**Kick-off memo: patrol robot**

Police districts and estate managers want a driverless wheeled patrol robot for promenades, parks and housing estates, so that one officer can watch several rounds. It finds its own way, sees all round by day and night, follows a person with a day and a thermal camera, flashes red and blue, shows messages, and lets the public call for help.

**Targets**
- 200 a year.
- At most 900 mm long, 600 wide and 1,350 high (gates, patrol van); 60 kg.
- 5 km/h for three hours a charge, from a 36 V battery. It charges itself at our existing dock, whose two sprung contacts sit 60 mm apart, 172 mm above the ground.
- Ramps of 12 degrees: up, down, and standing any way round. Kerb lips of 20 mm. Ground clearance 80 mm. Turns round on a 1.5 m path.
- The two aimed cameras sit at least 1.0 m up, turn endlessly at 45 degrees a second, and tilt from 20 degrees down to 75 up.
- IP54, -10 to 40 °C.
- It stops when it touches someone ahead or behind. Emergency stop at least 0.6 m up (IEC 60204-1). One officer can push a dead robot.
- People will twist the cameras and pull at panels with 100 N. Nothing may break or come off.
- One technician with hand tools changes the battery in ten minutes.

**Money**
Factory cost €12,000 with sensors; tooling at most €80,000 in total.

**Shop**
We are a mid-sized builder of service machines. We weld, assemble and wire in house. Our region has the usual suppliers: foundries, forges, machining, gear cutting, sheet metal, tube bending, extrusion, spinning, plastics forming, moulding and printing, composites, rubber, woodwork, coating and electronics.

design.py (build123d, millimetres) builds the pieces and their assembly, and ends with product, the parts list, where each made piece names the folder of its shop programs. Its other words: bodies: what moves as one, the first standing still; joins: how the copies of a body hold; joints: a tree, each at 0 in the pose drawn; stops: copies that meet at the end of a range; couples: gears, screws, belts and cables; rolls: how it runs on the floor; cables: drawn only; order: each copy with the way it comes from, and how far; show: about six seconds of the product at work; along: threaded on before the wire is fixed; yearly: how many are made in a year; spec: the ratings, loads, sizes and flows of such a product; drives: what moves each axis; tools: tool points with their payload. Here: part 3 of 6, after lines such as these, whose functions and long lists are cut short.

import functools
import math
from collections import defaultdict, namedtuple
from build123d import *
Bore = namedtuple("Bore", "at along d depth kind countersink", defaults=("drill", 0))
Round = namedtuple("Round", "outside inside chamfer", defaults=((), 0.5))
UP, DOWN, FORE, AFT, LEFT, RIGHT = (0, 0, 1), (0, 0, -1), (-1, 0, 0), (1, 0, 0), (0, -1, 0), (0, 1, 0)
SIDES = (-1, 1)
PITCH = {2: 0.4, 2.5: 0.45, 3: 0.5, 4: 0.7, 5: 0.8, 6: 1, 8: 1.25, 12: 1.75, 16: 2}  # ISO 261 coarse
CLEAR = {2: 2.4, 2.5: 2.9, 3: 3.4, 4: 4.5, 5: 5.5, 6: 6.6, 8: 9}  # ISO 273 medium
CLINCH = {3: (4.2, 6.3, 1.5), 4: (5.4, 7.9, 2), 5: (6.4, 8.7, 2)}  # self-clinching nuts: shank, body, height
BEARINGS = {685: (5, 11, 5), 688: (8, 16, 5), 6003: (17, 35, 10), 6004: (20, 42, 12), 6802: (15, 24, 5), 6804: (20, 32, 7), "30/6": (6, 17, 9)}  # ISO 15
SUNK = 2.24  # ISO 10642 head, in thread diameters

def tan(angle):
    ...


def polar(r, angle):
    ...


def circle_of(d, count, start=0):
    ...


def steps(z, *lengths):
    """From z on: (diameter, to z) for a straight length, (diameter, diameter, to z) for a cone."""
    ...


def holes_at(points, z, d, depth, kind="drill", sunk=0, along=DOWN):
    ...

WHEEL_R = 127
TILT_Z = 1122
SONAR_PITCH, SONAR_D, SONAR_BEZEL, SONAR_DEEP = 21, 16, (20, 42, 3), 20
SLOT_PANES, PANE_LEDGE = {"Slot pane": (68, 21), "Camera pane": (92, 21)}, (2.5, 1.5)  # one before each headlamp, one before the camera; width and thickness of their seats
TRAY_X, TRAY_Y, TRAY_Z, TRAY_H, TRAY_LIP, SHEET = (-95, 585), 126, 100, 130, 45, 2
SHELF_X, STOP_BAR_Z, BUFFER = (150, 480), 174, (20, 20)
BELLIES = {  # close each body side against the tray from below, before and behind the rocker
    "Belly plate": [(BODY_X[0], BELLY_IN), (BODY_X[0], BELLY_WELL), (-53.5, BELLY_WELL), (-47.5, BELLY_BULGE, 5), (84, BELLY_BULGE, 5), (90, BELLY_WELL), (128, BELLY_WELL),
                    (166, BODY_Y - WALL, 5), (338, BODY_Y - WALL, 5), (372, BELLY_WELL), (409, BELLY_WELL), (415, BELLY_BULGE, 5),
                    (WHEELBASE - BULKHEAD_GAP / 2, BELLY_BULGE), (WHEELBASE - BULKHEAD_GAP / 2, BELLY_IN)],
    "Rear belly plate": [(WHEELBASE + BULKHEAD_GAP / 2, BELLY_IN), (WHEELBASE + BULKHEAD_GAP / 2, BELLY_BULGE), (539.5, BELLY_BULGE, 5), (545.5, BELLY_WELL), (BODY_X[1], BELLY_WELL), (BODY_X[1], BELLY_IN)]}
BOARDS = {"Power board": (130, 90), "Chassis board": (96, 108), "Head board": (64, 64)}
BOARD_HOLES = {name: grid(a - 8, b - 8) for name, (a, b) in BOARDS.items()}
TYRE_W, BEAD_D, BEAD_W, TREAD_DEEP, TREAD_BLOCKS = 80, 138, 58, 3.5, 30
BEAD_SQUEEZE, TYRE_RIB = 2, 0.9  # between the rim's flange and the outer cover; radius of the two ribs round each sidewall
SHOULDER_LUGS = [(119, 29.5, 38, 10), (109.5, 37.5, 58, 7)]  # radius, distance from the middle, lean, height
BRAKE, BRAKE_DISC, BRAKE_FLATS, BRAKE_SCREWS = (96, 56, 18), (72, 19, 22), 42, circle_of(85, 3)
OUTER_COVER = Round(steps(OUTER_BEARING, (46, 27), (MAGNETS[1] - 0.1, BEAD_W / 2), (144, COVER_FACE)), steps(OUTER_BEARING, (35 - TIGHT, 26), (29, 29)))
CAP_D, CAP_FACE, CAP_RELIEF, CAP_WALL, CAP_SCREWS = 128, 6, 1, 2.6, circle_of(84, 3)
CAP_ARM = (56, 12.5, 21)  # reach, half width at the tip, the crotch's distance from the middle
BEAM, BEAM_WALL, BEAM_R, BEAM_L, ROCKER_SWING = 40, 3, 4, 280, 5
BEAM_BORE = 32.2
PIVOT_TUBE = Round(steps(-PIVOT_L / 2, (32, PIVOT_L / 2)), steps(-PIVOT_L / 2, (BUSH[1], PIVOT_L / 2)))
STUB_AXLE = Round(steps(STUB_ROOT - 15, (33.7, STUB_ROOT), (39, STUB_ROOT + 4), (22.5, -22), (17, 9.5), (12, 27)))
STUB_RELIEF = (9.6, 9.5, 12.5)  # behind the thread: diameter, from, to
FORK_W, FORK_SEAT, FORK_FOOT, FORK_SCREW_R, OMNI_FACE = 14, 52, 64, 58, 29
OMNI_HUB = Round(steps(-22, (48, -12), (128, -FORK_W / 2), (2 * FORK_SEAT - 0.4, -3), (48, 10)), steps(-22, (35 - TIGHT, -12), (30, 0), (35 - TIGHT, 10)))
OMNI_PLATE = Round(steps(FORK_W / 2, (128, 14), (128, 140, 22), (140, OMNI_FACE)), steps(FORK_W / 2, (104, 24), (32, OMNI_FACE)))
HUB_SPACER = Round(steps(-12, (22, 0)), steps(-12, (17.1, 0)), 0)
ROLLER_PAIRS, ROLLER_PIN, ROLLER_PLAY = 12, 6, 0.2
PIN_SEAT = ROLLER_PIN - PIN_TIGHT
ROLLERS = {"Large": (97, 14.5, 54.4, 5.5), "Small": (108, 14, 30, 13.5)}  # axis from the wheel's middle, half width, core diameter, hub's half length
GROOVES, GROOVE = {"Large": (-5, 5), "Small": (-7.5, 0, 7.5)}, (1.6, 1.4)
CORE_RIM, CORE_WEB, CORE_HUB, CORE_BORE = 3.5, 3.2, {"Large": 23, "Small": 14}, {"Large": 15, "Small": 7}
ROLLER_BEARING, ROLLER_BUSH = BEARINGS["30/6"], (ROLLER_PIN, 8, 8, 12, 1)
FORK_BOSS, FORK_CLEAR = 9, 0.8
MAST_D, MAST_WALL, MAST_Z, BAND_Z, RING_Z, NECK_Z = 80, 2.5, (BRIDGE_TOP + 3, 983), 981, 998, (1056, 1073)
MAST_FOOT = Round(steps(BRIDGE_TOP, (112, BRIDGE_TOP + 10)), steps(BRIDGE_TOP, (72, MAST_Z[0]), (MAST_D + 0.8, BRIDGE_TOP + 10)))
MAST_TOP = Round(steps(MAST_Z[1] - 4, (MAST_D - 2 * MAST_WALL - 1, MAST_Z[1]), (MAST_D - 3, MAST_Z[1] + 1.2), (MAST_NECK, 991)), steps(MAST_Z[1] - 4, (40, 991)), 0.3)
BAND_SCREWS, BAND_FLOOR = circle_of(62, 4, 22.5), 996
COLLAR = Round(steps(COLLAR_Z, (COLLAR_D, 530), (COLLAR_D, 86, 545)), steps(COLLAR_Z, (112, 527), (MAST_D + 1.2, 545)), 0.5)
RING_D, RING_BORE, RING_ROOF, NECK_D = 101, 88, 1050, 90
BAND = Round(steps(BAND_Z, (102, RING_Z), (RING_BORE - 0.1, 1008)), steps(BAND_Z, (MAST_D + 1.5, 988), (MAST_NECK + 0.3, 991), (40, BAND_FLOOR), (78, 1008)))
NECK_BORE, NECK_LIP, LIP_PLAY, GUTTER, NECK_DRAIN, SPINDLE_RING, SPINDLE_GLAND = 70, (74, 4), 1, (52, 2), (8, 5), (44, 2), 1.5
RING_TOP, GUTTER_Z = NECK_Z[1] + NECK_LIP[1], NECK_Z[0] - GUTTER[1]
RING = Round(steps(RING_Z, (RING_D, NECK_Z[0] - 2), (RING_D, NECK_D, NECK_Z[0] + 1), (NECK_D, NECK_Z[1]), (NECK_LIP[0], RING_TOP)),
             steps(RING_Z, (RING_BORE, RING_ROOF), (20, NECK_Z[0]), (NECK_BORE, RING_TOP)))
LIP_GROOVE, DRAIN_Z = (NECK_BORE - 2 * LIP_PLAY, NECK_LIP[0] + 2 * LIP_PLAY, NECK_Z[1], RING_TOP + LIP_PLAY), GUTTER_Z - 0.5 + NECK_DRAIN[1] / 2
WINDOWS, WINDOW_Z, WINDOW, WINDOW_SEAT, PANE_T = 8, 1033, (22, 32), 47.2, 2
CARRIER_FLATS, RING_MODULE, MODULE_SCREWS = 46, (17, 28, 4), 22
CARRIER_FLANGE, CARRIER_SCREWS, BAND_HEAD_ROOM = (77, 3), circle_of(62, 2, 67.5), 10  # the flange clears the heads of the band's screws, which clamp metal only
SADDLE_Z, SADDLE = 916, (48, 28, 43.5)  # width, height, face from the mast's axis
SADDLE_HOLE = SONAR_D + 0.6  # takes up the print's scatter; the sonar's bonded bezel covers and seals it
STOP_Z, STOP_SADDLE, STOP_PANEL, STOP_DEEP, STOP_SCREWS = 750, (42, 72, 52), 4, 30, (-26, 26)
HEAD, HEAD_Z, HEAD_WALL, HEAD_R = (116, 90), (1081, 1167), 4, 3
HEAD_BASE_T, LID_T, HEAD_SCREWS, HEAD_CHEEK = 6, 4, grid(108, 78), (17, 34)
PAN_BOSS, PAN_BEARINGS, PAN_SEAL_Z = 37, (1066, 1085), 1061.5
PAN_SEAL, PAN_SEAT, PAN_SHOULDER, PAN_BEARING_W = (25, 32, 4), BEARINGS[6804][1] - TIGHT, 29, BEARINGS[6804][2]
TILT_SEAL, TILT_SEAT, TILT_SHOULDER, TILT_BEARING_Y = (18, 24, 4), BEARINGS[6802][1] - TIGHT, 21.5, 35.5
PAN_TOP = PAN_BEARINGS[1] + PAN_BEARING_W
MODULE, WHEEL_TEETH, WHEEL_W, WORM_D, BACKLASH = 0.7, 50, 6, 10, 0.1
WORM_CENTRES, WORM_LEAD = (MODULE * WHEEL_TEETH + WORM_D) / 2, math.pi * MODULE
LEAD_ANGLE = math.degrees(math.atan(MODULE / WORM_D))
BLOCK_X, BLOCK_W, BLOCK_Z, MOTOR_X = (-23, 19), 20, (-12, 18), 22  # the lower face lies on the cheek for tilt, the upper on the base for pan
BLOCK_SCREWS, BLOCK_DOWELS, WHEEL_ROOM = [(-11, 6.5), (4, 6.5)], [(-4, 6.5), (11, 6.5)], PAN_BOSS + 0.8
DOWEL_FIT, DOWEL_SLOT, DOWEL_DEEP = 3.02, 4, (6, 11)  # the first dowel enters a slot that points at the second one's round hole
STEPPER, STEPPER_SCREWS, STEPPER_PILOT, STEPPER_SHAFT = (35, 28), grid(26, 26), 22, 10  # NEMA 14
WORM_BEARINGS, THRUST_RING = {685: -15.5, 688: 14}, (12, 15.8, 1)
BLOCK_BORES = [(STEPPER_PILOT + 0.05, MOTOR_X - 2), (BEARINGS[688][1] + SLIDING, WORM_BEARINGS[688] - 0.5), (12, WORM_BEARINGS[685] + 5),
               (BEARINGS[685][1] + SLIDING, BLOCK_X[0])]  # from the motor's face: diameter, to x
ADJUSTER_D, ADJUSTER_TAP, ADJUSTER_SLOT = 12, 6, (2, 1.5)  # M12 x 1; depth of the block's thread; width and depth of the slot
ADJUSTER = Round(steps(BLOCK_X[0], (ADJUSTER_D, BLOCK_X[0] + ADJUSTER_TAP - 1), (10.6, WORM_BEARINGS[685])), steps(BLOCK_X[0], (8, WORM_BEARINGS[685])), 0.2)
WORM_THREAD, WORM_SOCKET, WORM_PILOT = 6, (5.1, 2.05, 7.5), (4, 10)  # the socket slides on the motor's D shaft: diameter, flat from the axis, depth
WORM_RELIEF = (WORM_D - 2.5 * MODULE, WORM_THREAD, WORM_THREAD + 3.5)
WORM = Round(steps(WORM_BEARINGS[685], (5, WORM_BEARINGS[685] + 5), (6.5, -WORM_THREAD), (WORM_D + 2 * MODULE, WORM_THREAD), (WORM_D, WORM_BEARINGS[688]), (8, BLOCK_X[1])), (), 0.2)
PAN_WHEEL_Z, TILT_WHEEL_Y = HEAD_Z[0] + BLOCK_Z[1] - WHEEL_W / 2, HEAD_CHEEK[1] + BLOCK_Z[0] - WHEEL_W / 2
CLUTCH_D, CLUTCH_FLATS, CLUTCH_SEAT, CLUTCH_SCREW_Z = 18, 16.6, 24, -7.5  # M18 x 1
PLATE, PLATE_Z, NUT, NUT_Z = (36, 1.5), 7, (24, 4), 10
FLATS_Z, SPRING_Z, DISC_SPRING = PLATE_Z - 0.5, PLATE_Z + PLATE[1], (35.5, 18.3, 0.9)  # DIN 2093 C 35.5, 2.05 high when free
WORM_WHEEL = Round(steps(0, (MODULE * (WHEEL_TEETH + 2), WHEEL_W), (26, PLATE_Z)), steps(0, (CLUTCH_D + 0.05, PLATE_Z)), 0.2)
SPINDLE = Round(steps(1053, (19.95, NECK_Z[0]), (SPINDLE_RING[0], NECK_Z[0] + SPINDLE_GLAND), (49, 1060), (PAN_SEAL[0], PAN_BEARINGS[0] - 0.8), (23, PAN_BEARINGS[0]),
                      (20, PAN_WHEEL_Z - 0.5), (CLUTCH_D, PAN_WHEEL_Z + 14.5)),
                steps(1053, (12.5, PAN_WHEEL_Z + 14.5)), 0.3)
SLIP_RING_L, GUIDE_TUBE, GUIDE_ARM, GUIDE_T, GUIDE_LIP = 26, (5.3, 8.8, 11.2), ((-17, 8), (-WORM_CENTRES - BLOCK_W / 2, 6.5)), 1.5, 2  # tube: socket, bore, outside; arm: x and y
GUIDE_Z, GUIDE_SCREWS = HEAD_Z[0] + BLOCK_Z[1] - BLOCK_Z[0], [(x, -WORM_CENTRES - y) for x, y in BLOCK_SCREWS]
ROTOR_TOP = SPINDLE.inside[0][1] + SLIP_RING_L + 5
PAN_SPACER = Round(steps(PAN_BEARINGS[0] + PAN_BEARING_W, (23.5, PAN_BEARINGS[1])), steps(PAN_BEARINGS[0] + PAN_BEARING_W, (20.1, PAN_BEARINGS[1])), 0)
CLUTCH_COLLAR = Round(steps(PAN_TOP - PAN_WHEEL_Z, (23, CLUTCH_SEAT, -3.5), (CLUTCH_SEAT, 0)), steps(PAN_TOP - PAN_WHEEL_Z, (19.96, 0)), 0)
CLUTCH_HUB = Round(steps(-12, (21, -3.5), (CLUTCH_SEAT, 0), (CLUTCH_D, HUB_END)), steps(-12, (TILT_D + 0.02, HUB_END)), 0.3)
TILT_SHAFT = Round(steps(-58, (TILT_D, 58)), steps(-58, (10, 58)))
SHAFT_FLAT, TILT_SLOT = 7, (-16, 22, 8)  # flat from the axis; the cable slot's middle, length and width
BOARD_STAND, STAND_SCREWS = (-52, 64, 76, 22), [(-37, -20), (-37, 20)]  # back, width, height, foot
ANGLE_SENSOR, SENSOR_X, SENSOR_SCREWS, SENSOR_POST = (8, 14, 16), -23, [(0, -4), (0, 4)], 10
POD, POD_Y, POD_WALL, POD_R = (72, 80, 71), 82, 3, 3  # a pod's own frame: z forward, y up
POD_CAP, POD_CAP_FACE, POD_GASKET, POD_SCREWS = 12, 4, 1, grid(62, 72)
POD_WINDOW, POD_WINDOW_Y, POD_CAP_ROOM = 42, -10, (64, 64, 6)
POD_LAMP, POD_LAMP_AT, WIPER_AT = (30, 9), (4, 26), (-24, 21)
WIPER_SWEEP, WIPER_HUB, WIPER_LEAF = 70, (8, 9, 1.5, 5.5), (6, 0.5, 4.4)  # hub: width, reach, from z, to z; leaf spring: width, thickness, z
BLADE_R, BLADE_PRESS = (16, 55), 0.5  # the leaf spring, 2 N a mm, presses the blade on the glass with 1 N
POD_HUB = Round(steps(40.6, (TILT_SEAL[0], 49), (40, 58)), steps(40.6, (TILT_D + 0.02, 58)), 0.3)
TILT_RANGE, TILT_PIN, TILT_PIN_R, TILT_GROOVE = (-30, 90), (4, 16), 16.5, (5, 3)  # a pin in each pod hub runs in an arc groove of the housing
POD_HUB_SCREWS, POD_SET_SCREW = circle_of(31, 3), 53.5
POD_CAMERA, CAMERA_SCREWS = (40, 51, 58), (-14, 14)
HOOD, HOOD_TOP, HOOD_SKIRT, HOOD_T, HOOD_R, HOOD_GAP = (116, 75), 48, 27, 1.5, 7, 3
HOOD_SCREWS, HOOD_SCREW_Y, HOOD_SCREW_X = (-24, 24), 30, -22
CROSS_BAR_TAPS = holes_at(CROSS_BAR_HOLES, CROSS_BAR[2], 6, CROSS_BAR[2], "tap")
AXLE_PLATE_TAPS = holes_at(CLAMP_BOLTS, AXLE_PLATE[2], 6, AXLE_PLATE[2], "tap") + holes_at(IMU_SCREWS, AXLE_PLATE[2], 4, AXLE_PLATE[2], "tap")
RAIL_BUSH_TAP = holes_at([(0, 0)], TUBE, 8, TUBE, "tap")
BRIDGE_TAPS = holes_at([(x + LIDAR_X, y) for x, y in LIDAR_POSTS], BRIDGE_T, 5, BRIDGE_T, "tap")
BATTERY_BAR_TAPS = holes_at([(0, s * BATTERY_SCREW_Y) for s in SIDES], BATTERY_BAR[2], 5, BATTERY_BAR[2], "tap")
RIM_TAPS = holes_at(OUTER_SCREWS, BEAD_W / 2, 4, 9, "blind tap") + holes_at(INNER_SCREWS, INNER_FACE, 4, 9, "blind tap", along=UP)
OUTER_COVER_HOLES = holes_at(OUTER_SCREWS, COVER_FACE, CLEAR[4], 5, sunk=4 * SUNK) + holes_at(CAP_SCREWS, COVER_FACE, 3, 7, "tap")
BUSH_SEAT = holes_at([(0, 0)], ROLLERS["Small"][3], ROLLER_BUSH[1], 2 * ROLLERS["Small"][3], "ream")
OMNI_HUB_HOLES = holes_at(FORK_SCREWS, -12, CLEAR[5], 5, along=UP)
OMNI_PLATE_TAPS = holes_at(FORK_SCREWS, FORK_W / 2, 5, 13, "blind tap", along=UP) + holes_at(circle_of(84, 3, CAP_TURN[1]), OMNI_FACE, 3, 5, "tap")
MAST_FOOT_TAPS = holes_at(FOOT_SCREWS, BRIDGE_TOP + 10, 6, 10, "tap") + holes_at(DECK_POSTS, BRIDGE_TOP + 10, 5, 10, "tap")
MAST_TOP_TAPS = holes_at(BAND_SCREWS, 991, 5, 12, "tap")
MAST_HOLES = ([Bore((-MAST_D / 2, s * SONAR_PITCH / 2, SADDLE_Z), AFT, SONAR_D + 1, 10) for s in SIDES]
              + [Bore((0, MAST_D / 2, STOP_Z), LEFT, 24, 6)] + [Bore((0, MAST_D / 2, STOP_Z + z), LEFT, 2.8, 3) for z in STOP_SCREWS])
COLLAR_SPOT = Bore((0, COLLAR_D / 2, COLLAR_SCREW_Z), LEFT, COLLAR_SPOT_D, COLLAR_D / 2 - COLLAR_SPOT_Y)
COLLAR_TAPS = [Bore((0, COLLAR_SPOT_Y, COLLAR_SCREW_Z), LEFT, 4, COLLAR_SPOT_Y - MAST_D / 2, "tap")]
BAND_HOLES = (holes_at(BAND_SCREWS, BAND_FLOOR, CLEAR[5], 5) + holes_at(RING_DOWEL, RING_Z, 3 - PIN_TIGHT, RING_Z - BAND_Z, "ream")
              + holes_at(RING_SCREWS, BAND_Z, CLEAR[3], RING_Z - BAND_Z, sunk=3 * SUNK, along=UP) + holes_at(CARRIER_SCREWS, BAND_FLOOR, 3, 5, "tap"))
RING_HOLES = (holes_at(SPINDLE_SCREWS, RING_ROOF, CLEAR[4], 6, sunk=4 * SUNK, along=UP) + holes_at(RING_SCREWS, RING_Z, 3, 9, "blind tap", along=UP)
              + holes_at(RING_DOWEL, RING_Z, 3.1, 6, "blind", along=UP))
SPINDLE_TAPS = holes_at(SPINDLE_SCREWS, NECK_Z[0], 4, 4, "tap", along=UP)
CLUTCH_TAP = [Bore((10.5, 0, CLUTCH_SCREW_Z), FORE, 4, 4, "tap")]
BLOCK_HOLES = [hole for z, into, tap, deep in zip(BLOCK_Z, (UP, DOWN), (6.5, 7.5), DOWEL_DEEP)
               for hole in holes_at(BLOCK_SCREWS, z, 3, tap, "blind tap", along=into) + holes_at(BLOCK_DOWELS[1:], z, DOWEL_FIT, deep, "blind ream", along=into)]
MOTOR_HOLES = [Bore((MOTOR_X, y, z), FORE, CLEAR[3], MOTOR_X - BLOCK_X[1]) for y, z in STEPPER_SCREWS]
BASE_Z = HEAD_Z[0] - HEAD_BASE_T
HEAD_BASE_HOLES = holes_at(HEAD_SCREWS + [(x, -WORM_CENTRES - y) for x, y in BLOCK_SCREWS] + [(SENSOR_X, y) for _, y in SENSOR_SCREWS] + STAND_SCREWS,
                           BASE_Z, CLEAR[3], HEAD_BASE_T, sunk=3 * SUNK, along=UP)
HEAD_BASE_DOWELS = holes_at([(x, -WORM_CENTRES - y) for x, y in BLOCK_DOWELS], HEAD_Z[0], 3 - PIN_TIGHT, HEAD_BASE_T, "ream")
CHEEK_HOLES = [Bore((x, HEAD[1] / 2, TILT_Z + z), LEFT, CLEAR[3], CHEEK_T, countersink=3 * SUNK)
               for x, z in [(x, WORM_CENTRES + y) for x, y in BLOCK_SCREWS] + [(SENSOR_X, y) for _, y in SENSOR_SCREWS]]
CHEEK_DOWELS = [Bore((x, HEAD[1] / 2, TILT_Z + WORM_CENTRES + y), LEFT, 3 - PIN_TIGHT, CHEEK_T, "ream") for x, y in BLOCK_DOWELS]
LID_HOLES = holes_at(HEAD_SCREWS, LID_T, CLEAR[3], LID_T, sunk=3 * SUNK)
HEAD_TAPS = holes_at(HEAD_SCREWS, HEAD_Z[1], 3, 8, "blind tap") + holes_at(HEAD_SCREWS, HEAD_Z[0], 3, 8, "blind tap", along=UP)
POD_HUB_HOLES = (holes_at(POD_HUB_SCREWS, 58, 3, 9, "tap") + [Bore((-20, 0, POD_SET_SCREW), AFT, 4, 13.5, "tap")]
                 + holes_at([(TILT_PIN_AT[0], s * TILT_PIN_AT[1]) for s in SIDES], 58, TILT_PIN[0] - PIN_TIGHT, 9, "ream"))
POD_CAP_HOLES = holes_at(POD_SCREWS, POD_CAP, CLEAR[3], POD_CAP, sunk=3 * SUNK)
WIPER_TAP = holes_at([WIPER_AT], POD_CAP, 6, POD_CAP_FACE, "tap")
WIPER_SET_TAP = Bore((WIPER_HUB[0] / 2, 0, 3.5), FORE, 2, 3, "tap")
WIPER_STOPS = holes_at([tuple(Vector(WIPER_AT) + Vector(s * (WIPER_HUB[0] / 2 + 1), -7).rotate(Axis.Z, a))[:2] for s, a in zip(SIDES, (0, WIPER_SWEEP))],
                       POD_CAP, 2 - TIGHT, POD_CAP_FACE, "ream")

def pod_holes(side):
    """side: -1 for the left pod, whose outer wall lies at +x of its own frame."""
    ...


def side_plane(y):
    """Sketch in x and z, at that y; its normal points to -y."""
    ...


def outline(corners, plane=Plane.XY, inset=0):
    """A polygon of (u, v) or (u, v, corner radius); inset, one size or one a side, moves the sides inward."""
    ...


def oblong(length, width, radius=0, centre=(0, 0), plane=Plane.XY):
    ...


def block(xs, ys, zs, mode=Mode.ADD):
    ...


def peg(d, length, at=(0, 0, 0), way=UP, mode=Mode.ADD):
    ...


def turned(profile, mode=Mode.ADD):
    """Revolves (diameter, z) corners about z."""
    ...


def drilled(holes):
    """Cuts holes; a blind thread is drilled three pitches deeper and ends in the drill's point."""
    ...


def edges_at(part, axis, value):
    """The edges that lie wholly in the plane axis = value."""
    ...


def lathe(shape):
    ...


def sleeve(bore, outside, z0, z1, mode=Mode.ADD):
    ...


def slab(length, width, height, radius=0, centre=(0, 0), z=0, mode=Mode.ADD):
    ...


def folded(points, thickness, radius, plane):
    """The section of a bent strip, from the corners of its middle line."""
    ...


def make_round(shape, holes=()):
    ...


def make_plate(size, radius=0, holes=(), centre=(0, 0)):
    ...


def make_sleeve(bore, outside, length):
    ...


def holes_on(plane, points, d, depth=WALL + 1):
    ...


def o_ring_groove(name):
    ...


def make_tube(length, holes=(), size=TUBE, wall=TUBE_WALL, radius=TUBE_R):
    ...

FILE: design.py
def make_outer_cover():
    with BuildPart() as cover:
        lathe(OUTER_COVER)
        for s in SIDES:  # flats that drive the brake disc
            block((-15, 15), (s * BRAKE_FLATS / 2, s * 25), (15, BRAKE_DISC[2] + 2), Mode.SUBTRACT)
        drilled(OUTER_COVER_HOLES)
    return cover.part


def make_tyre():
    """Three staggered rows of hexagonal blocks, and two rows of lugs on each shoulder."""
    r, w, bead = WHEEL_R - TREAD_DEEP, TYRE_W / 2, BEAD_D / 2 - 1.5  # stretched onto the rim
    half, seat, ribs = math.pi * r / TREAD_BLOCKS - 1.5, (BEAD_W + BEAD_SQUEEZE) / 2, []
    hexagonal = [(-half, -4.5), (0, -7.5), (half, -4.5), (half, 4.5), (0, 7.5), (-half, 4.5)]
    blocks = [(0, Solid.make_cylinder(WHEEL_R, TYRE_W, Plane((0, 0, -w), FORE, UP)) & extrude(outline(hexagonal, Plane.YZ.offset(r - 4)), 10))]
    for s in SIDES:
        face = lambda out, across, lean: Plane(origin=(out, 0, s * across), x_dir=RIGHT, z_dir=(1, 0, s * tan(lean)))
        blocks.append((0.5, extrude(outline(hexagonal, face(WHEEL_R - 2, 15, 12)), -8)))
        blocks += [(turn, extrude(oblong(half - 1.5, high, plane=face(*row)), -8)) for turn in (0.25, 0.75) for *row, high in SHOULDER_LUGS]
    with BuildPart() as tyre:
        with BuildSketch(Plane.XZ):
            with BuildLine():
                Line((bead, -seat), (bead, seat))
                ThreePointArc((r - 4.5, -24), (r, 0), (r - 4.5, 24))
                for s in SIDES:
                    Line((bead, s * seat), (bead + 6, s * seat))
                    ribs += [TangentArc((bead + 27.5, s * w), (bead + 6, s * seat), tangent=(-1, 0)) @ 0.6,
                             TangentArc((bead + 27.5, s * w), (r - 4.5, s * 24), tangent=(1, 0)) @ 0.25]
            make_face()
            with Locations(ribs):
                Circle(TYRE_RIB)
        revolve(axis=Axis.Z)
        add([b.rotate(Axis.Z, (k + turn) * 360 / TREAD_BLOCKS + 2) for turn, b in blocks for k in range(TREAD_BLOCKS)], clean=False)
    return tyre.part


def cap_star(plane, inset):
    reach, tip, crotch = CAP_ARM
    corners = []
    for a in (0, 120, 240):
        corners += [(*(Vector(reach, s * tip).rotate(Axis.Z, a)),)[:2] + (5,) for s in SIDES] + [(*polar(crotch, a + 60), 5)]
    return outline(corners, plane, inset)

def make_hub_cap():
    """A shallow dish with a raised rim, a three-armed outline, three slot pads and a centre disc."""
    top, under = CAP_FACE + CAP_RELIEF, CAP_FACE - CAP_WALL
    face = Plane.XY.offset(CAP_FACE)
    with BuildPart() as cap:
        turned([(0, under), (CAP_D - 5, under, 1), (CAP_D - 4.6, 0), (CAP_D, 0), (CAP_D - 0.6, top), (CAP_D - 5, top), (CAP_D - 5.2, CAP_FACE), (0, CAP_FACE)])
        extrude(cap_star(face, 0), CAP_RELIEF)
        extrude(cap_star(face, 2), CAP_RELIEF, mode=Mode.SUBTRACT)
        with BuildSketch(face):
            with PolarLocations(0, 3, 60):
                SlotArc(Edge.make_circle(CAP_D / 2 - 3.4, start_angle=-17, end_angle=17), 4)
            with PolarLocations(35, 3):
                SlotOverall(24, 8.5)
            Circle(12)
        extrude(amount=CAP_RELIEF)
        with Locations(CAP_SCREWS):
            Cone(4.6, 4.8, under, align=(Align.CENTER, Align.CENTER, Align.MIN))
        with Locations([(*p, 2) for p in CAP_SCREWS]):
            Cone(3, 3.15, top - 2, align=(Align.CENTER, Align.CENTER, Align.MIN), mode=Mode.SUBTRACT)
        drilled(holes_at(CAP_SCREWS, 2, CLEAR[3], 2))
    return cap.part


# ---- Rocker and omni wheel
def make_beam():
    return make_tube(BEAM_L, holes_at([(BEAM_L / 2, 0)], BEAM / 2, BEAM_BORE, BEAM), BEAM, BEAM_WALL, BEAM_R)


def make_pivot_tube():
    return make_round(PIVOT_TUBE)


def make_stub_axle():
    with BuildPart() as stub:
        lathe(STUB_AXLE)
        sleeve(STUB_RELIEF[0], 12.5, *STUB_RELIEF[1:], Mode.SUBTRACT)
    return stub.part


def make_omni_hub():
    return make_round(OMNI_HUB, OMNI_HUB_HOLES)


def make_omni_plate():
    return make_round(OMNI_PLATE, OMNI_PLATE_TAPS)


def make_hub_spacer():
    return make_round(HUB_SPACER)


def beside_large(u, v):
    """A point of the fork, from its distance u out along a large roller's middle plane and v before that plane."""
    return (*Vector(u, -v).rotate(Axis.Z, 180 / ROLLER_PAIRS),)[:2]


ARM_OUT, ARM_IN = ROLLERS["Large"][3] + FORK_CLEAR, ROLLERS["Small"][3] + ROLLER_BUSH[4] + ROLLER_PLAY
BOSS_HOLES = [Bore((x, s * y, 0), (i, s * j, 0), PIN_SEAT, 7.5, "ream")
              for s in SIDES for (x, y), (i, j) in [(beside_large(ROLLERS["Large"][0], (ROLLER_BEARING[2] + ROLLER_PLAY) / 2), beside_large(0, 1))]]
FORK_HOLES = holes_at([(FORK_SCREW_R, 0)], FORK_W / 2, CLEAR[5], FORK_W) + [Bore((ROLLERS["Small"][0], 25, 0), LEFT, PIN_SEAT, 50, "ream")] + BOSS_HOLES


def fork_casting():
    """x runs out from the wheel's middle. The arms hold a small roller and reach into the cups of the large ones, where bosses locate their bearings."""
    clear = ROLLERS["Large"][1] + FORK_CLEAR
    half = [polar(FORK_SEAT - 2, 9), (*polar(FORK_FOOT, 8), 1.5), (FORK_FOOT, 3, 2), beside_large(68, clear), (*beside_large(75.5, clear), 1), (*beside_large(79, ARM_OUT), 2),
            (*beside_large(116, ARM_OUT), 2), (114, ARM_IN, 1), (88, ARM_IN, 2)]
    with BuildPart() as fork:
        extrude(outline(half + [(c[0], -c[1], *c[2:]) for c in half[::-1]]), FORK_W / 2, both=True)
        Cylinder(FORK_SEAT, FORK_W, mode=Mode.SUBTRACT)
        for hole in BOSS_HOLES:
            peg(FORK_BOSS, 3, hole.at, hole.along)
    return fork.part


def make_fork():
    with BuildPart() as fork:
        add(fork_casting())
        drilled(FORK_HOLES)
    return fork.part


def core_moulding(size):
    """A spool: rim, web and hub, drafted from its middle. The large one's lips close round its bearing."""
    _, half, d, hub = ROLLERS[size]
    bore, lean = CORE_BORE[size], 2 * tan(1)
    cup = d - 2 * CORE_RIM
    side = [(bore + hub * lean, hub), (CORE_HUB[size] - hub * lean, hub), (CORE_HUB[size], CORE_WEB / 2, 1), (cup, CORE_WEB / 2, 1), (cup + half * lean, half), (d - half * lean, half)]
    with BuildPart() as core:
        turned([(bore, 0), *side, (d, 0), *[(u, -v, *r) for u, v, *r in side[::-1]]])
        if size == "Large":
            Cylinder(ROLLER_BEARING[1] / 2, ROLLER_BEARING[2], mode=Mode.SUBTRACT)
    return core.part


def make_roller_core(size):
    with BuildPart() as core:
        add(core_moulding(size))
        if size == "Small":
            drilled(BUSH_SEAT)
    return core.part


def make_roller_tread(size):
    """Its crown follows the wheel's circle."""
    axis, half, d, _ = ROLLERS[size]
    crown = lambda z: math.sqrt(WHEEL_R ** 2 - z * z) - axis
    seat = d / 2 - half * tan(1)
    with BuildPart() as tread:
        with BuildSketch(Plane.XZ):
            with BuildLine():
                ThreePointArc((crown(half), -half), (crown(0), 0), (crown(half), half))
                Polyline((crown(half), half), (seat, half), (d / 2, 0), (seat, -half), (crown(half), -half))
            make_face()
            with Locations([(crown(z), z) for z in GROOVES[size]]):
                SlotOverall(2 * GROOVE[1], GROOVE[0], mode=Mode.SUBTRACT)
        revolve(axis=Axis.Z)
    return tread.part


# ---- Mast and camera ring
def make_mast():
    with BuildPart() as mast:
        sleeve(MAST_D - 2 * MAST_WALL, MAST_D, *MAST_Z)
        drilled(MAST_HOLES)
    return mast.part


def make_mast_foot():
    return make_round(MAST_FOOT, MAST_FOOT_TAPS)


def make_mast_top():
    return make_round(MAST_TOP, MAST_TOP_TAPS)


def make_collar():
    with BuildPart() as collar:
        lathe(COLLAR)
        o_ring_groove("collar")
        drilled([COLLAR_SPOT])
        drilled(COLLAR_TAPS)
    return collar.part


def make_band():
    return make_round(BAND, BAND_HOLES)


def make_saddle():
    width, height, face = SADDLE
    with BuildPart() as saddle:
        extrude(oblong(width, height, height, plane=Plane.YZ.offset(-face)), 15)
        fillet(edges_at(saddle, "x", -face), 2)
        Cylinder(MAST_D / 2 + 0.05, 2 * height, mode=Mode.SUBTRACT)
        drilled([Bore((-face, s * SONAR_PITCH / 2, 0), AFT, SADDLE_HOLE, 15) for s in SIDES])
    return saddle.part


def make_stop_saddle():
    """On the mast's axis; the stop button's nut lies in its hollow."""
    width, height, face = STOP_SADDLE
    with BuildPart() as saddle:
        extrude(oblong(width, height, width, plane=side_plane(face)), 20)
        fillet(edges_at(saddle, "y", face), 2)
        Cylinder(MAST_D / 2 + 0.05, 2 * height, mode=Mode.SUBTRACT)
        peg(34, 20, (0, face - STOP_PANEL, 0), LEFT, Mode.SUBTRACT)
        drilled([Bore((0, face, 0), LEFT, 22.3, STOP_PANEL)] + [Bore((0, face, z), LEFT, 4, 20) for z in STOP_SCREWS])
    return saddle.part


def window_plane(k, r):
    a = k * 360 / WINDOWS
    return Plane(origin=(*polar(r, a), WINDOW_Z), x_dir=(*polar(1, a + 90), 0), z_dir=(*polar(1, a), 0))


def make_ring():
    width, height = WINDOW
    with BuildPart() as ring:
        lathe(RING)
        for k in range(WINDOWS):
            extrude(oblong(width, height, width, plane=window_plane(k, WINDOW_SEAT)), 5, mode=Mode.SUBTRACT)
            extrude(oblong(width - 4, height - 4, width, plane=window_plane(k, WINDOW_SEAT)), -5, mode=Mode.SUBTRACT)
        sleeve(GUTTER[0], NECK_BORE, GUTTER_Z, NECK_Z[0], Mode.SUBTRACT)
        extrude(oblong(*NECK_DRAIN, NECK_DRAIN[1], (0, DRAIN_Z), side_plane(NECK_BORE / 2 - 1)), -RING_D, mode=Mode.SUBTRACT)
        drilled(RING_HOLES)
    return ring.part


def make_ring_pane():
    return make_plate((WINDOW[0] - 0.4, WINDOW[1] - 0.4, PANE_T), WINDOW[0])


def make_camera_carrier():
    d, t = CARRIER_FLANGE
    with BuildPart() as carrier:
        peg(d, t, (0, 0, BAND_FLOOR))
        drilled(holes_at(BAND_SCREWS, BAND_FLOOR + t, BAND_HEAD_ROOM, t) + holes_at(CARRIER_SCREWS, BAND_FLOOR + t, CLEAR[3], t))
        with BuildSketch(Plane.XY.offset(BAND_FLOOR)):
            RegularPolygon(CARRIER_FLATS / 2, WINDOWS, major_radius=False, rotation=180 / WINDOWS)
        extrude(amount=WINDOW_Z + 15 - BAND_FLOOR)
        peg(34, 60, (0, 0, BAND_FLOOR), mode=Mode.SUBTRACT)
        faces = [window_plane(k, CARRIER_FLATS / 2) for k in range(WINDOWS)]
        drilled([h for f in faces for h in holes_on(f, [(0, s * MODULE_SCREWS / 2) for s in SIDES], 1.7, 7) + holes_on(f, [(0, 0)], 8, 8)])
    return carrier.part


def make_ring_module(lenses, d):
    """A board camera with its lens, or an infrared lamp with two."""
    with BuildPart() as module:
        slab(*RING_MODULE, 1)
        for y in lenses:
            peg(d, 19.5, (0, y, 0))
        drilled(holes_at([(0, s * MODULE_SCREWS / 2) for s in SIDES], RING_MODULE[2], 2.4, RING_MODULE[2]))
    return module.part


# ---- Pan-tilt head
def clutch_flats(seat):
    """Two flats along the thread key the pressure plate."""
    for s in SIDES:
        slab(CLUTCH_D, 2, 15, centre=(0, s * (CLUTCH_FLATS / 2 + 1)), z=seat + FLATS_Z, mode=Mode.SUBTRACT)


def make_spindle():
    with BuildPart() as spindle:
        lathe(SPINDLE)
        clutch_flats(PAN_WHEEL_Z)
        drilled(SPINDLE_TAPS)
    return spindle.part


def make_pan_spacer():
    return make_round(PAN_SPACER)


def make_slip_ring():
    with BuildPart() as capsule:
        turned([(0, 0), (12.45, 0), (12.45, SLIP_RING_L), (5.05, SLIP_RING_L), (5.05, SLIP_RING_L - 3), (9.1, SLIP_RING_L - 3), (9.1, 3), (0, 3)])
    return capsule.part


def make_slip_ring_rotor():
    return make_round(Round(steps(3.05, (9, SLIP_RING_L - 3.05), (5, SLIP_RING_L + 5))))


def make_lead_guide():
    (socket, bore, outside), top = GUIDE_TUBE, GUIDE_Z + GUIDE_T
    with BuildPart() as guide:
        block(*GUIDE_ARM, (GUIDE_Z, top))
        fillet(guide.edges().filter_by(Axis.Z), 3)
        peg(outside, top - ROTOR_TOP + 4, (0, 0, top), DOWN)
        turned([(0, ROTOR_TOP - 4), *steps(ROTOR_TOP - 4, (socket, ROTOR_TOP), (bore, top)), (0, top)], Mode.SUBTRACT)
        fillet(guide.faces().sort_by(Axis.Z)[-1].inner_wires()[0].edges(), GUIDE_LIP)
        drilled(holes_at(GUIDE_SCREWS, top, CLEAR[3], GUIDE_T))
    return guide.part


def make_head_base():
    with BuildPart() as base:
        slab(*HEAD, HEAD_BASE_T, HEAD_R, z=BASE_Z)
        peg(PAN_BOSS, PAN_TOP - PAN_SEAL_Z, (0, 0, PAN_SEAL_Z))
        sleeve(*LIP_GROOVE, Mode.SUBTRACT)
        drilled([Bore((0, 0, PAN_TOP), DOWN, PAN_SHOULDER, PAN_TOP - PAN_SEAL_Z),
                 Bore((0, 0, PAN_SEAL_Z), UP, PAN_SEAT, PAN_BEARINGS[0] + PAN_BEARING_W - PAN_SEAL_Z, countersink=PAN_SEAT + 0.6),
                 Bore((0, 0, PAN_TOP), DOWN, PAN_SEAT, PAN_BEARING_W, countersink=PAN_SEAT + 0.6)])
        drilled(HEAD_BASE_HOLES + HEAD_BASE_DOWELS)
    return base.part


def head_section():
    """The extrusion of the pan box: thick cheeks for the tilt bearings, and a boss for the screws in each corner."""
    a, b = HEAD[0] / 2 - HEAD_WALL, HEAD[1] / 2 - HEAD_WALL
    quarter = [(a, 33, 1), (a - 3, 35, 1), (a - 3, b, 0.5), (HEAD_CHEEK[0], b, 0.5), (*HEAD_CHEEK, 2)]
    half = quarter + [(-x, y, r) for x, y, r in quarter[::-1]]
    with BuildSketch() as sketch:
        RectangleRounded(*HEAD, HEAD_R)
        add(outline(half + [(-x, -y, r) for x, y, r in half]), mode=Mode.SUBTRACT)
    return sketch.sketch


def tilt_groove():
    """Start, middle and end of the arc under the tilt axis; the pin meets its ends at the ends of the range."""
    half = (TILT_RANGE[1] - TILT_RANGE[0]) / 2 - math.degrees((TILT_GROOVE[0] - TILT_PIN[0]) / 2 / TILT_PIN_R)
    return [polar(TILT_PIN_R, 270 + k * half) for k in (-1, 0, 1)]


def make_head_housing():
    with BuildPart() as housing:
        extrude(Plane.XY.offset(HEAD_Z[0]) * head_section(), HEAD_Z[1] - HEAD_Z[0])
        drilled([Bore((0, s * HEAD[1] / 2, TILT_Z), (0, -s, 0), TILT_SEAT, HEAD[1] / 2 - TILT_BEARING_Y, countersink=TILT_SEAT + 0.6) for s in SIDES])
        drilled(HEAD_TAPS + CHEEK_HOLES + CHEEK_DOWELS + [Bore((0, HEAD[1] / 2, TILT_Z), LEFT, TILT_SHOULDER, HEAD[1])])
        with BuildSketch(*[side_plane(s * HEAD[1] / 2) for s in SIDES]):
            with Locations((0, TILT_Z)):
                SlotArc(Edge.make_three_point_arc(*tilt_groove()), TILT_GROOVE[0])
        extrude(amount=TILT_GROOVE[1], both=True, mode=Mode.SUBTRACT)
    return housing.part


def make_lid():
    return make_plate((*HEAD, LID_T), HEAD_R, LID_HOLES)


def make_worm_block():
    with BuildPart() as worm_block:
        block(BLOCK_X, (-BLOCK_W / 2, BLOCK_W / 2), BLOCK_Z)
        extrude(oblong(STEPPER[0], 2 * BLOCK_Z[1], 3, plane=Plane.YZ.offset(BLOCK_X[1])), MOTOR_X - BLOCK_X[1])
        for d, x in BLOCK_BORES:
            peg(d, MOTOR_X - x, (x, 0, 0), AFT, Mode.SUBTRACT)
        peg(ADJUSTER_D, ADJUSTER_TAP, (BLOCK_X[0], 0, 0), AFT, Mode.SUBTRACT)
        peg(WHEEL_ROOM, BLOCK_Z[1] - BLOCK_Z[0], (0, -WORM_CENTRES, BLOCK_Z[0]), mode=Mode.SUBTRACT)
        for z, inward, deep in zip(BLOCK_Z, (1, -1), DOWEL_DEEP):
            slab(DOWEL_SLOT, DOWEL_FIT, inward * deep, DOWEL_FIT / 2, BLOCK_DOWELS[0], z, Mode.SUBTRACT)
        drilled(BLOCK_HOLES + MOTOR_HOLES)
    return worm_block.part


def make_worm_adjuster():
    """Bears on the outer ring of the worm's far bearing."""
    with BuildPart() as adjuster:
        lathe(ADJUSTER)
        slab(ADJUSTER_D + 1, *ADJUSTER_SLOT, z=BLOCK_X[0], mode=Mode.SUBTRACT)
    return adjuster.part


def make_thrust_ring():
    """Between the motor's pilot and the outer ring of the worm's bearing."""
    return make_sleeve(*THRUST_RING)


def make_stepper():
    size, length = STEPPER
    with BuildPart() as stepper:
        slab(size, size, -length)
        chamfer(stepper.edges().filter_by(Axis.Z), 4)
        peg(STEPPER_PILOT, 2)
        drilled(holes_at(STEPPER_SCREWS, 0, 3, 4) + holes_at([(0, 0)], 2, 5.1, 22))
    return stepper.part


def make_stepper_shaft():
    with BuildPart() as shaft:
        peg(5, STEPPER_SHAFT + 19.9, (0, 0, -19.9))
        block((2, 3), (-3, 3), (2.5, STEPPER_SHAFT), Mode.SUBTRACT)
    return shaft.part


def worm_socket():
    d, flat, _ = WORM_SOCKET
    with BuildSketch(Plane.XY.offset(BLOCK_X[1])) as sketch:
        Circle(d / 2)
        split(bisect_by=Plane.YZ.offset(flat), keep=Keep.BOTTOM)
    return sketch.sketch


def make_worm():
    """One right-handed start."""
    tip, root = WORM_D / 2 + MODULE + 0.2, WORM_D / 2 - 1.25 * MODULE + 0.02
    width = lambda r: WORM_LEAD / 4 + (r - WORM_D / 2) * tan(20)
    groove = sweep(outline([(root, -width(root)), (tip, -width(tip)), (tip, width(tip)), (root, width(root))], Plane.XZ), Helix(WORM_LEAD, WORM_LEAD, WORM_D / 2), is_frenet=True)
    with BuildPart() as worm:
        lathe(WORM)
        sleeve(WORM_RELIEF[0], WORM_D + 1, *WORM_RELIEF[1:], Mode.SUBTRACT)
        drilled(holes_at([(0, 0)], BLOCK_X[1], *WORM_PILOT, "blind"))
        extrude(worm_socket(), -WORM_SOCKET[2], mode=Mode.SUBTRACT)
        for k in range(-4, 3):
            add(Pos(0, 0, (k + 0.5) * WORM_LEAD) * Rot(0, 0, 180) * groove, mode=Mode.SUBTRACT, clean=False)
    return worm.part


def gear_section():
    """Involute teeth, 20 degrees, with a tooth on +x."""
    pitch = MODULE * WHEEL_TEETH / 2
    base, involute = pitch * math.cos(math.radians(20)), lambda a: math.tan(a) - a
    half = lambda r: math.degrees((WORM_LEAD / 2 - BACKLASH) / (2 * pitch) + involute(math.radians(20)) - involute(math.acos(base / r)))
    radii = (pitch - 1.25 * MODULE, pitch, pitch + MODULE + 0.1)
    with BuildSketch() as sketch:
        with BuildLine():
            for k in range(WHEEL_TEETH):
                a, b = k * 360 / WHEEL_TEETH, (k + 1) * 360 / WHEEL_TEETH
                rising, falling = ([polar(r, a + s * half(r)) for r in radii] for s in SIDES)
                ThreePointArc(rising)
                Line(rising[-1], falling[-1])
                ThreePointArc(falling[::-1])
                Line(falling[0], polar(radii[0], b - half(radii[0])))
        make_face()
    return sketch.sketch


def make_worm_wheel():
    twist = math.degrees(tan(LEAD_ANGLE) / (MODULE * WHEEL_TEETH / 2))  # for each mm
    start = Rot(0, 0, -twist * WHEEL_W / 2) * gear_section().face()
    with BuildPart() as wheel:
        add(Solid.extrude_linear_with_rotation(start, (0, 0, 0), (0, 0, PLATE_Z), twist * PLATE_Z))
        add(make_round(WORM_WHEEL), mode=Mode.INTERSECT)
    return wheel.part


def make_clutch_collar():
    return make_round(CLUTCH_COLLAR)


def make_clutch_hub():
    with BuildPart() as hub:
        lathe(CLUTCH_HUB)
        clutch_flats(0)
        drilled(CLUTCH_TAP)
    return hub.part


def make_pressure_plate():
    d, t = PLATE
    with BuildPart() as plate:
        sleeve(CLUTCH_D + 0.2, d, 0, t)
        for s in SIDES:
            slab(10, 2, t, centre=(0, s * (CLUTCH_FLATS / 2 + 1.1)))
    return plate.part


def make_disc_spring():
    """Pressed 0.55 flatter than it is sold; its rim is drawn 0.2 into the pressure plate."""
    (outside, bore, t), height = DISC_SPRING, NUT_Z - SPRING_Z
    with BuildPart() as spring:
        turned([(outside, -0.2), (outside, t - 0.2), (bore, height), (bore, height - t)])
    return spring.part


def make_tilt_shaft():
    middle, length, width = TILT_SLOT
    with BuildPart() as shaft:
        lathe(TILT_SHAFT)
        for s in SIDES:  # flats for the set screws of the pods and the clutch hub
            slab(4, 10, 6, centre=(SHAFT_FLAT + 2, 0), z=s * POD_SET_SCREW - 3, mode=Mode.SUBTRACT)
        slab(10, 4, 6, centre=(0, SHAFT_FLAT + 2), z=TILT_WHEEL_Y + CLUTCH_SCREW_Z - 3, mode=Mode.SUBTRACT)
        extrude(oblong(width, length, width, (0, middle), Plane.YZ), 10, mode=Mode.SUBTRACT)
    return shaft.part


STAND_PLANE = Plane(origin=(BOARD_STAND[0], 0, BOARD_STAND[2] - BOARDS["Head board"][1] / 2), x_dir=RIGHT, z_dir=AFT)


def make_board_stand():
    (back, width, height, foot), m = BOARD_STAND, SHEET / 2
    with BuildPart() as stand:
        extrude(folded([(back + m, height + 2), (back + m, m), (back + foot, m)], SHEET, SHEET, Plane.XZ), width / 2, both=True)
        drilled(holes_at(STAND_SCREWS, SHEET, CLINCH[3][0], SHEET) + holes_on(STAND_PLANE.offset(SHEET), BOARD_HOLES["Head board"], CLINCH[3][0], SHEET))
    return stand.part


def make_angle_sensor():
    return make_plate(ANGLE_SENSOR, 1, holes_at(SENSOR_SCREWS, 0, 3, 9, along=UP))


def pod_room(plane=Plane.XY, corner=0.8):
    a, b, c, d = POD[0] / 2 - POD_WALL, POD[1] / 2 - POD_WALL, POD_SCREWS[-1][0] - 4, POD_SCREWS[-1][1] - 3.5
    quarter = [(a, d, corner), (c, d, 3), (c, b, corner)]
    half = quarter + [(-x, y, r) for x, y, r in quarter[::-1]]
    return outline(half + [(-x, -y, r) for x, y, r in half], plane)


def pod_section():
    with BuildSketch() as sketch:
        RectangleRounded(*POD[:2], POD_R)
        add(pod_room(), mode=Mode.SUBTRACT)
    return sketch.sketch


def make_pod(side):
    with BuildPart() as pod:
        extrude(pod_section(), POD[2] / 2, both=True)
        drilled(pod_holes(side))
    return pod.part


def make_pod_gasket():
    with BuildPart() as gasket:
        extrude(pod_section(), POD_GASKET)
        drilled(holes_at(POD_SCREWS, POD_GASKET, CLEAR[3], POD_GASKET))
    return gasket.part


def make_pod_cap(window=False, wiper=False):
    with BuildPart() as cap:
        slab(*POD[:2], POD_CAP, POD_R)
        slab(*POD_CAP_ROOM[:2], POD_CAP - POD_CAP_FACE, POD_CAP_ROOM[2], mode=Mode.SUBTRACT)
        drilled(POD_CAP_HOLES)
        if window:
            drilled(holes_at([(0, POD_WINDOW_Y)], POD_CAP, POD_WINDOW - 4, POD_CAP_FACE))
            drilled(holes_at([(0, POD_WINDOW_Y)], POD_CAP, POD_WINDOW, PANE_T))
        if wiper:
            slab(*POD_LAMP, POD_CAP_FACE, POD_LAMP[1], POD_LAMP_AT, POD_CAP - POD_CAP_FACE, Mode.SUBTRACT)
            drilled(WIPER_TAP + WIPER_STOPS)
    return cap.part


def make_pod_hub():
    return make_round(POD_HUB, POD_HUB_HOLES)

def make_pod_camera():
    width, height, length = POD_CAMERA
    floor = POD_WALL - POD[1] / 2
    with BuildPart() as camera:
        slab(width, height, length, 2, (0, floor + height / 2), -length / 2)
        peg(36, 42, (0, POD_WINDOW_Y, 0))
        drilled([Bore((0, floor, z), RIGHT, 3, 7) for z in CAMERA_SCREWS] + holes_at([(0, POD_WINDOW_Y)], 42, 30, 2))
    return camera.part


def make_sun_hood():
    """In a pod's frame, with its skirt at +x."""
    length, reach = HOOD
    x, y = POD[0] / 2 + HOOD_GAP + HOOD_T / 2, HOOD_TOP - HOOD_T / 2
    with BuildPart() as hood:
        extrude(folded([(x - reach, y), (x, y), (x, HOOD_TOP - HOOD_SKIRT)], HOOD_T, HOOD_R, Plane.XY), length / 2, both=True)
        fillet(hood.edges().filter_by(Axis.X).group_by(Axis.Y)[0], 8)
        drilled([Bore((x + HOOD_T / 2, HOOD_SCREW_Y, z), FORE, CLEAR[3], HOOD_T) for z in HOOD_SCREWS]
                + [Bore((HOOD_SCREW_X, HOOD_TOP, z), LEFT, CLEAR[3], HOOD_T) for z in HOOD_SCREWS])
    return hood.part


def make_wiper_motor():
    """z = 0 is the shoulder of its threaded nose."""
    with BuildPart() as motor:
        turned([(0, -28), (12, -28), (12, 0), (6, 0), (6, 5), (3.05, 5), (3.05, -8), (0, -8)])
    return motor.part


def make_wiper():
    """The arm's head, which swings between two stop pins; z = 0 is the cap's face."""
    width, reach, z0, z1 = WIPER_HUB
    with BuildPart() as wiper:
        peg(width, z1 - z0, (0, 0, z0))
        slab(width, reach, z1 - z0, centre=(0, -reach / 2), z=z0)
        drilled(holes_at([(0, 0)], z1, 3.02, z1) + [WIPER_SET_TAP])
        add(make_wiper_spring(), mode=Mode.SUBTRACT)
    return wiper.part


def make_wiper_spring():
    width, t, z = WIPER_LEAF
    with BuildPart() as leaf:
        block((-width / 2, width / 2), (-3, -sum(BLADE_R) / 2 - 2), (z, z + t))
    return leaf.part


def make_wiper_shaft():
    with BuildPart() as shaft:
        peg(3, 17.4)
        block((1, 2), (-2, 2), (13.2, 18), Mode.SUBTRACT)
    return shaft.part


def make_wiper_blade():
    """It rocks on the rubber knuckle at its middle, so its whole lip lies on the glass."""
    with BuildPart() as blade:
        extrude(outline([(-0.3, -BLADE_PRESS), (0.3, -BLADE_PRESS), (1.2, 3), (-1.2, 3)], side_plane(-BLADE_R[0])), BLADE_R[1] - BLADE_R[0], dir=LEFT)
        slab(2.4, 3, WIPER_LEAF[2] - 3, centre=(0, -sum(BLADE_R) / 2), z=3)
    return blade.part


# ---- Standard parts
HEADS = {"ISO4762": {3: 5.5, 4: 7, 5: 8.5, 6: 10, 8: 13}, "ISO7380": {3: 5.7, 4: 7.6, 5: 9.5, 6: 10.5}, "TAPPING": {2.2: 4.2, 2.9: 5.5, 3.5: 6.6}}
NUTS = {3: (5.5, 2.4, 4), 4: (7, 3.2, 5), 5: (8, 4.7, 6.2), 12: (18, 10.8, 14.4), 16: (24, 14.8, 19.6)}  # across flats, hexagon's height, height
LARGE_WASHERS = {3: (3.2, 9, 0.8), 4: (4.3, 12, 1)}  # ISO 7093


def hexagon(flats, z0, z1, mode=Mode.ADD):
    extrude(outline(circle_of(flats / math.cos(math.pi / 6), 6), Plane.XY.offset(z0)), z1 - z0, mode=mode)


def make_screw(standard, d, length):
    with BuildPart() as screw:
        tip = [(0, -length), (0.76 * d, -length), (d, 0.12 * d - length)]
        if standard == "TAPPING":
            tip = [(0, -length), (0.2 * d, -length), (d, 0.8 * d - length)]
        head = HEADS.get(standard, {}).get(d)
        top = {"ISO4762": d, "ISO7380": 0.55 * d, "TAPPING": 0.83 * d}.get(standard, 0)
        if standard == "ISO4762":
            turned(tip + [(d, 0), (head, 0), (head, 0.9 * top), (0.91 * head, top), (0, top)])
        elif head:
            turned(tip + [(d, 0), (head, 0), (head, 0.2 * top), (0.85 * head, 0.6 * top), (0.5 * head, top), (0, top)])
        elif standard == "ISO10642":
            turned(tip + [(d, (1 - SUNK) * d / 2), (SUNK * d, 0), (0, 0)])
        else:
            turned(tip + [(d, 0), (0, 0)])
        hexagon({"ISO4762": 0.8, "ISO4026": 0.5}.get(standard, 0.6) * d, top - 0.45 * d, top, Mode.SUBTRACT)
    return screw.part


def make_lock_nut(d):
    flats, body, height = NUTS[d]
    with BuildPart() as nut:
        hexagon(flats, 0, body)
        turned([(0, body), (0.94 * flats, body), (0.8 * flats, height), (0, height)])
        peg(d, height, mode=Mode.SUBTRACT)
    return nut.part


def make_panel_nut(d, flats, height=3):
    with BuildPart() as nut:
        hexagon(flats, 0, height)
        peg(d, height, mode=Mode.SUBTRACT)
    return nut.part


def make_clinch_nut(d):
    shank, body, height = CLINCH[d]
    with BuildPart() as nut:
        turned([(d, -0.9), (shank, -0.9), (shank, 0), (body, 0), (body, height), (d, height)])
    return nut.part


def make_pin(d, length):
    return make_round(Round(steps(0, (d, length)), (), d / 10))


def make_standoff(d, length):
    with BuildPart() as standoff:
        hexagon({3: 5.5, 5: 8, 6: 10}[d], 0, length)
        peg(d, 8, way=DOWN)
        peg(d, min(12, length - 3), (0, 0, length), DOWN, Mode.SUBTRACT)
    return standoff.part


def make_buffer():
    d, height = BUFFER
    with BuildPart() as buffer:
        peg(d, height)
        peg(6, 10, way=DOWN)
        peg(6, 8, (0, 0, height), DOWN, Mode.SUBTRACT)
    return buffer.part


def make_bearing_ring(number, outer):
    bore, outside, width = BEARINGS[number]
    middle = bore + 0.32 * (outside - bore)
    return make_sleeve(middle + 0.4, outside, width) if outer else make_sleeve(bore, middle, width)


def make_circlip(bore, outside, thickness):
    """At its mean width, without its lugs"""
    with BuildPart() as clip:
        sleeve(bore, outside, 0, thickness)
        block((0, bore), (-1, 1), (0, thickness), Mode.SUBTRACT)
    return clip.part


def make_seal(d, outside, width):
    with BuildPart() as seal:
        turned([(d + 1, 0), (outside, 0), (outside, width), (outside - 2, width), (outside - 2, 1), (d + 2.5, 1), (d + 1.5, width - 1), (d, width - 1), (d, width - 2)])
    return seal.part


def make_o_ring(bore, cord):
    with BuildPart() as ring:
        Torus((bore + cord) / 2, cord / 2)
    return ring.part


def make_grommet(length, width, depth, wall):
    """Lines a round hole or a slot; its flange stands on z = 0."""
    with BuildPart() as grommet:
        slab(length, width, -depth, length)
        slab(length + 1.6, width + 1.6, 1, length + 1.6)
        slab(length - 2 * wall, width - 2 * wall, depth + 1, length, z=-depth, mode=Mode.SUBTRACT)
    return grommet.part


def make_bush(bore, outside, length, flange, thick):
    with BuildPart() as bush:
        turned([(bore + 0.06, 0), (flange, 0), (flange, thick), (outside, thick), (outside, length), (bore + 0.06, length)])
    return bush.part


def make_pivot_screw():
    """ISO 7379 shoulder screw 20 x 60."""
    with BuildPart() as screw:
        lathe(Round(steps(-82, (16, -60), (20, 0), (30, 14))))
        hexagon(10, 6, 14, Mode.SUBTRACT)
    return screw.part


# ---- The pieces
def tapped(holes):
    return [{"male": False, "d": h.d, "pitch": PITCH[h.d], "from": h.at, "to": tuple(Vector(h.at) + Vector(h.along) * h.depth)} for h in holes if "tap" in h.kind]


def thread(male, d, z0, z1, pitch=None, at=(0, 0)):
    return {"male": male, "d": d, "pitch": pitch or PITCH[d], "from": (*at, z0), "to": (*at, z1)}


def made(material, finish, holes=(), **more):
    return {"material": material, "finish": finish, **({"threads": tapped(holes)} if holes else {}), **more}


def bought(name, material, finish, grams, threads=None):
    return {"bought": name, "material": material, "finish": finish, "grams": grams, **({"threads": threads} if threads else {})}


STEEL, ALLOY, SHEET_ALLOY, PROFILE, STAINLESS = "mild steel S235", "aluminium 6061-T6", "aluminium 5052-H32", "aluminium 6063-T6", "stainless steel 304"
WHITE, BLACK, BLUE = "#f1f1ee paint", "black paint", "#1d2f80 paint"
HUB_MOTOR, HUB_BRAKE = "frameless outrunner hub motor 109 x 46, 36 V 400 W peak, 12 N m rated, Hall sensors", "flat spring-applied brake 15 N m, 24 V 15 W, 96 x 18"
ENCODER, NEMA = "magnetic encoder ring and reader 64, bore 50, 25600 steps", "NEMA stepper motor 14, 35 x 28, short D shaft 5, 0.12 N m"
FAN_UNIT, WIPER_DRIVE, SLIP_RING = "axial fan 60 x 60 with brushless motor and filter, 24 V 2 W", "wiper gear motor 12 mm with encoder, 12 V 1 W, 0.05 N m", "capsule slip ring 12.5, 18 ways, 2 A each, for Fast Ethernet"
WIPER_ARM, ROLLER_UNIT = "wiper arm 38 mm with leaf spring, 1 N", "sealed double-row angular contact ball bearing 30/6-2RS, 6 x 17 x 9"
WHEEL_BEARING = "sealed deep groove ball bearing 6003-2RS, 17 x 35 x 10"  # its seals keep spray out of the omni hubs, and its grease off the hub brakes
UNIT_NAMES = {
    "Servo drive": ("two-channel servo drive 36 V, 15 A rated, 30 A peak, CAN, with a 24 V logic supply", 430), "Safety relay": ("programmable two-channel safety relay 24 V 2 W", 200),
    "Converter 24 V": ("DC converter 36 V to 24 V, 5 A", 270), "Converter 12 V": ("DC converter 36 V to 12 V, 10 A", 270),
    "Computer": ("fanless computer 12 V 25 W", 1300), "Ethernet switch": ("Ethernet switch, 8 ports, 12 V 3 W", 170), "Router": ("mobile router 12 V 4 W", 180),
    "Sonar controller": ("ultrasonic controller 12 V 1 W", 70), "Amplifier": ("audio amplifier 12 V 5 W", 80),
    "Contactor": ("DC contactor 50 A with mirror contact, coil 24 V 2 W", 150), "Precharge resistor": ("wirewound resistor in an aluminium case, 47 ohm, for 25 watt", 20),
    "Fuse block": ("fuse block with 8 mini blade fuses, 12 V", 110), "Standby pack": ("NiMH standby pack 24 V 0.7 Ah with trickle charger and fuse", 280)}
PIECES = {
    **{name: made("ABS", WHITE) for name in ("Deck", "Deck filler", "Left flank", "Right flank", "Left side", "Right side", "Nose", "Chin", "Tail")},
    **{name: made("ABS", "white plastic") for name in ("Lap strip", *BELLIES, "Nose sill", "Seal ledge", "Flank block", "Strobe pad", "Screen frame", "Shell boss", "Coaming", "Tail lip", "Deck hook", "Glide strip")},
    **{name: made("PA12", WHITE) for name in ("Lidar pedestal", "Lidar cap", "Sonar saddle", "Stop saddle")},
    **{name: made("PA12", "black plastic") for name in ("Lamp carrier", "Camera carrier", "Lead guide")},
    **{name: made(STEEL, BLACK) for name in ("Tray", "Post", "Top rail", "Mid rail", "Bumper tube", "Front strap", "Rear strap", "Bulkhead", "Battery strap", "Rocker beam", "Pivot tube")},
    "Cross bar": made(STEEL, BLACK, CROSS_BAR_TAPS), "Axle plate": made(STEEL, BLACK, AXLE_PLATE_TAPS), "Mast bridge": made(ALLOY, BLACK, BRIDGE_TAPS),
    "Tunnel roof": made(STEEL, BLACK, CROSS_BAR_TAPS), "Battery bar": made(STEEL, BLACK, BATTERY_BAR_TAPS),
    "Rail bush": made(STEEL, BLACK, RAIL_BUSH_TAP), "Axle clamp": made(STEEL, "zinc steel"), "Drive axle": made("steel C45", "nickel"),
    "Stub axle": made("structural steel S355", BLACK, threads=[thread(True, 12, STUB_RELIEF[2], STUB_AXLE.outside[-1][1])]),
    **{name: made(SHEET_ALLOY, "aluminium") for name in ("Electronics plate", "Deck ledge", "Lidar plate", "Battery plate", "Screen bracket", "Board stand", "Lamp plate")}, "Flank bracket": made(STEEL, WHITE),
    **{name: made("acrylic", "clear") for name in SLOT_PANES}, "Ring pane": made("acrylic", "#15171c plastic"),
    **{name: made("rubber EPDM", "black rubber") for name in ("Strobe gasket", "Screen gasket", "Contact gasket", "Collar gasket")},
    **{name: made("foam", "black rubber") for name in ("Battery pad", "Hood seal", "Ledge gasket", "Glass tape")}, "Pod gasket": made("rubber EPDM", "dark grey rubber"),
    "Contact block": made("acetal (POM)", "black plastic"), "Dock contact": made("copper", "nickel"),
    "Contact post": bought("spacer sleeve 4.2 x 8 x 30, brass, nickel plated", "brass", "nickel", 9),
    "Ring terminal": bought("bare crimp ring terminal M4, 1.5-2.5 mm2", "copper, tinned", "tin", 0.7),
    "Rim": made(ALLOY, BLACK, RIM_TAPS), "Outer cover": made(ALLOY, BLACK, OUTER_COVER_HOLES), "Inner cover": made(ALLOY, BLACK), "Hub cap": made("ASA", "black plastic"),
    "Omni hub": made(ALLOY, BLACK), "Omni plate": made(ALLOY, BLACK, OMNI_PLATE_TAPS), "Hub spacer": made("stainless steel 303", "stainless steel"),
    "Roller fork": made(STAINLESS, "dark grey paint"),
    **{f"{size} roller core": made("PA6-GF30", "dark grey plastic") for size in ROLLERS}, **{f"{size} roller tread": made("TPU", "#3c3c3e rubber") for size in ROLLERS},
    "Bumper beam": made(PROFILE, BLACK), "Mast": made(PROFILE, WHITE), "Mast foot": made(ALLOY, WHITE, MAST_FOOT_TAPS), "Mast top": made(ALLOY, WHITE, MAST_TOP_TAPS),
    "Collar": made(ALLOY, "#4d78c4 paint", COLLAR_TAPS), "Band": made(ALLOY, BLUE, BAND_HOLES), "Ring housing": made(ALLOY, WHITE, RING_HOLES),
    **{name: made("stainless steel 303", "stainless steel") for name in ("Pan spacer", "Clutch collar")},
    **{name: made("stainless steel 303", "stainless steel", threads=tapped(holes) + [thread(True, CLUTCH_D, seat + SPRING_Z, shape.outside[-1][1], 1)])
       for name, shape, seat, holes in (("Pan spindle", SPINDLE, PAN_WHEEL_Z, SPINDLE_TAPS), ("Clutch hub", CLUTCH_HUB, 0, CLUTCH_TAP))},
    **{name: made(STAINLESS, "stainless steel") for name in ("Tilt shaft", "Pressure plate", "Thrust ring")},
    "Worm": made("free-cutting steel 11SMnPb30", "blackened steel"), "Worm wheel": made("phosphor bronze", "bronze"),
    "Worm block": made(ALLOY, "aluminium", threads=[{"male": False, "d": ADJUSTER_D, "pitch": 1, "from": (BLOCK_X[0], 0, 0), "to": (BLOCK_X[0] + ADJUSTER_TAP, 0, 0)}]),
    "Worm adjuster": made("brass C360", "brass", threads=[thread(True, ADJUSTER_D, BLOCK_X[0], ADJUSTER.outside[1][1], 1)]),
    "Head base": made(ALLOY, WHITE), "Head housing": made(PROFILE, WHITE, HEAD_TAPS), "Head lid": made(SHEET_ALLOY, WHITE), "Sun hood": made(SHEET_ALLOY, WHITE),
    "Left pod": made(PROFILE, WHITE, pod_holes(-1)), "Right pod": made(PROFILE, WHITE, pod_holes(1)), "Pod hub": made(ALLOY, "aluminium", POD_HUB_HOLES),
    "Pod back": made(ALLOY, WHITE), "Left pod front": made(ALLOY, WHITE), "Right pod front": made(ALLOY, WHITE, WIPER_TAP),
    **{name: made("FR4", "green plastic") for name in BOARDS},
    **{name: bought(text, "aluminium", "dark grey paint", grams) for name, (text, grams) in UNIT_NAMES.items()},
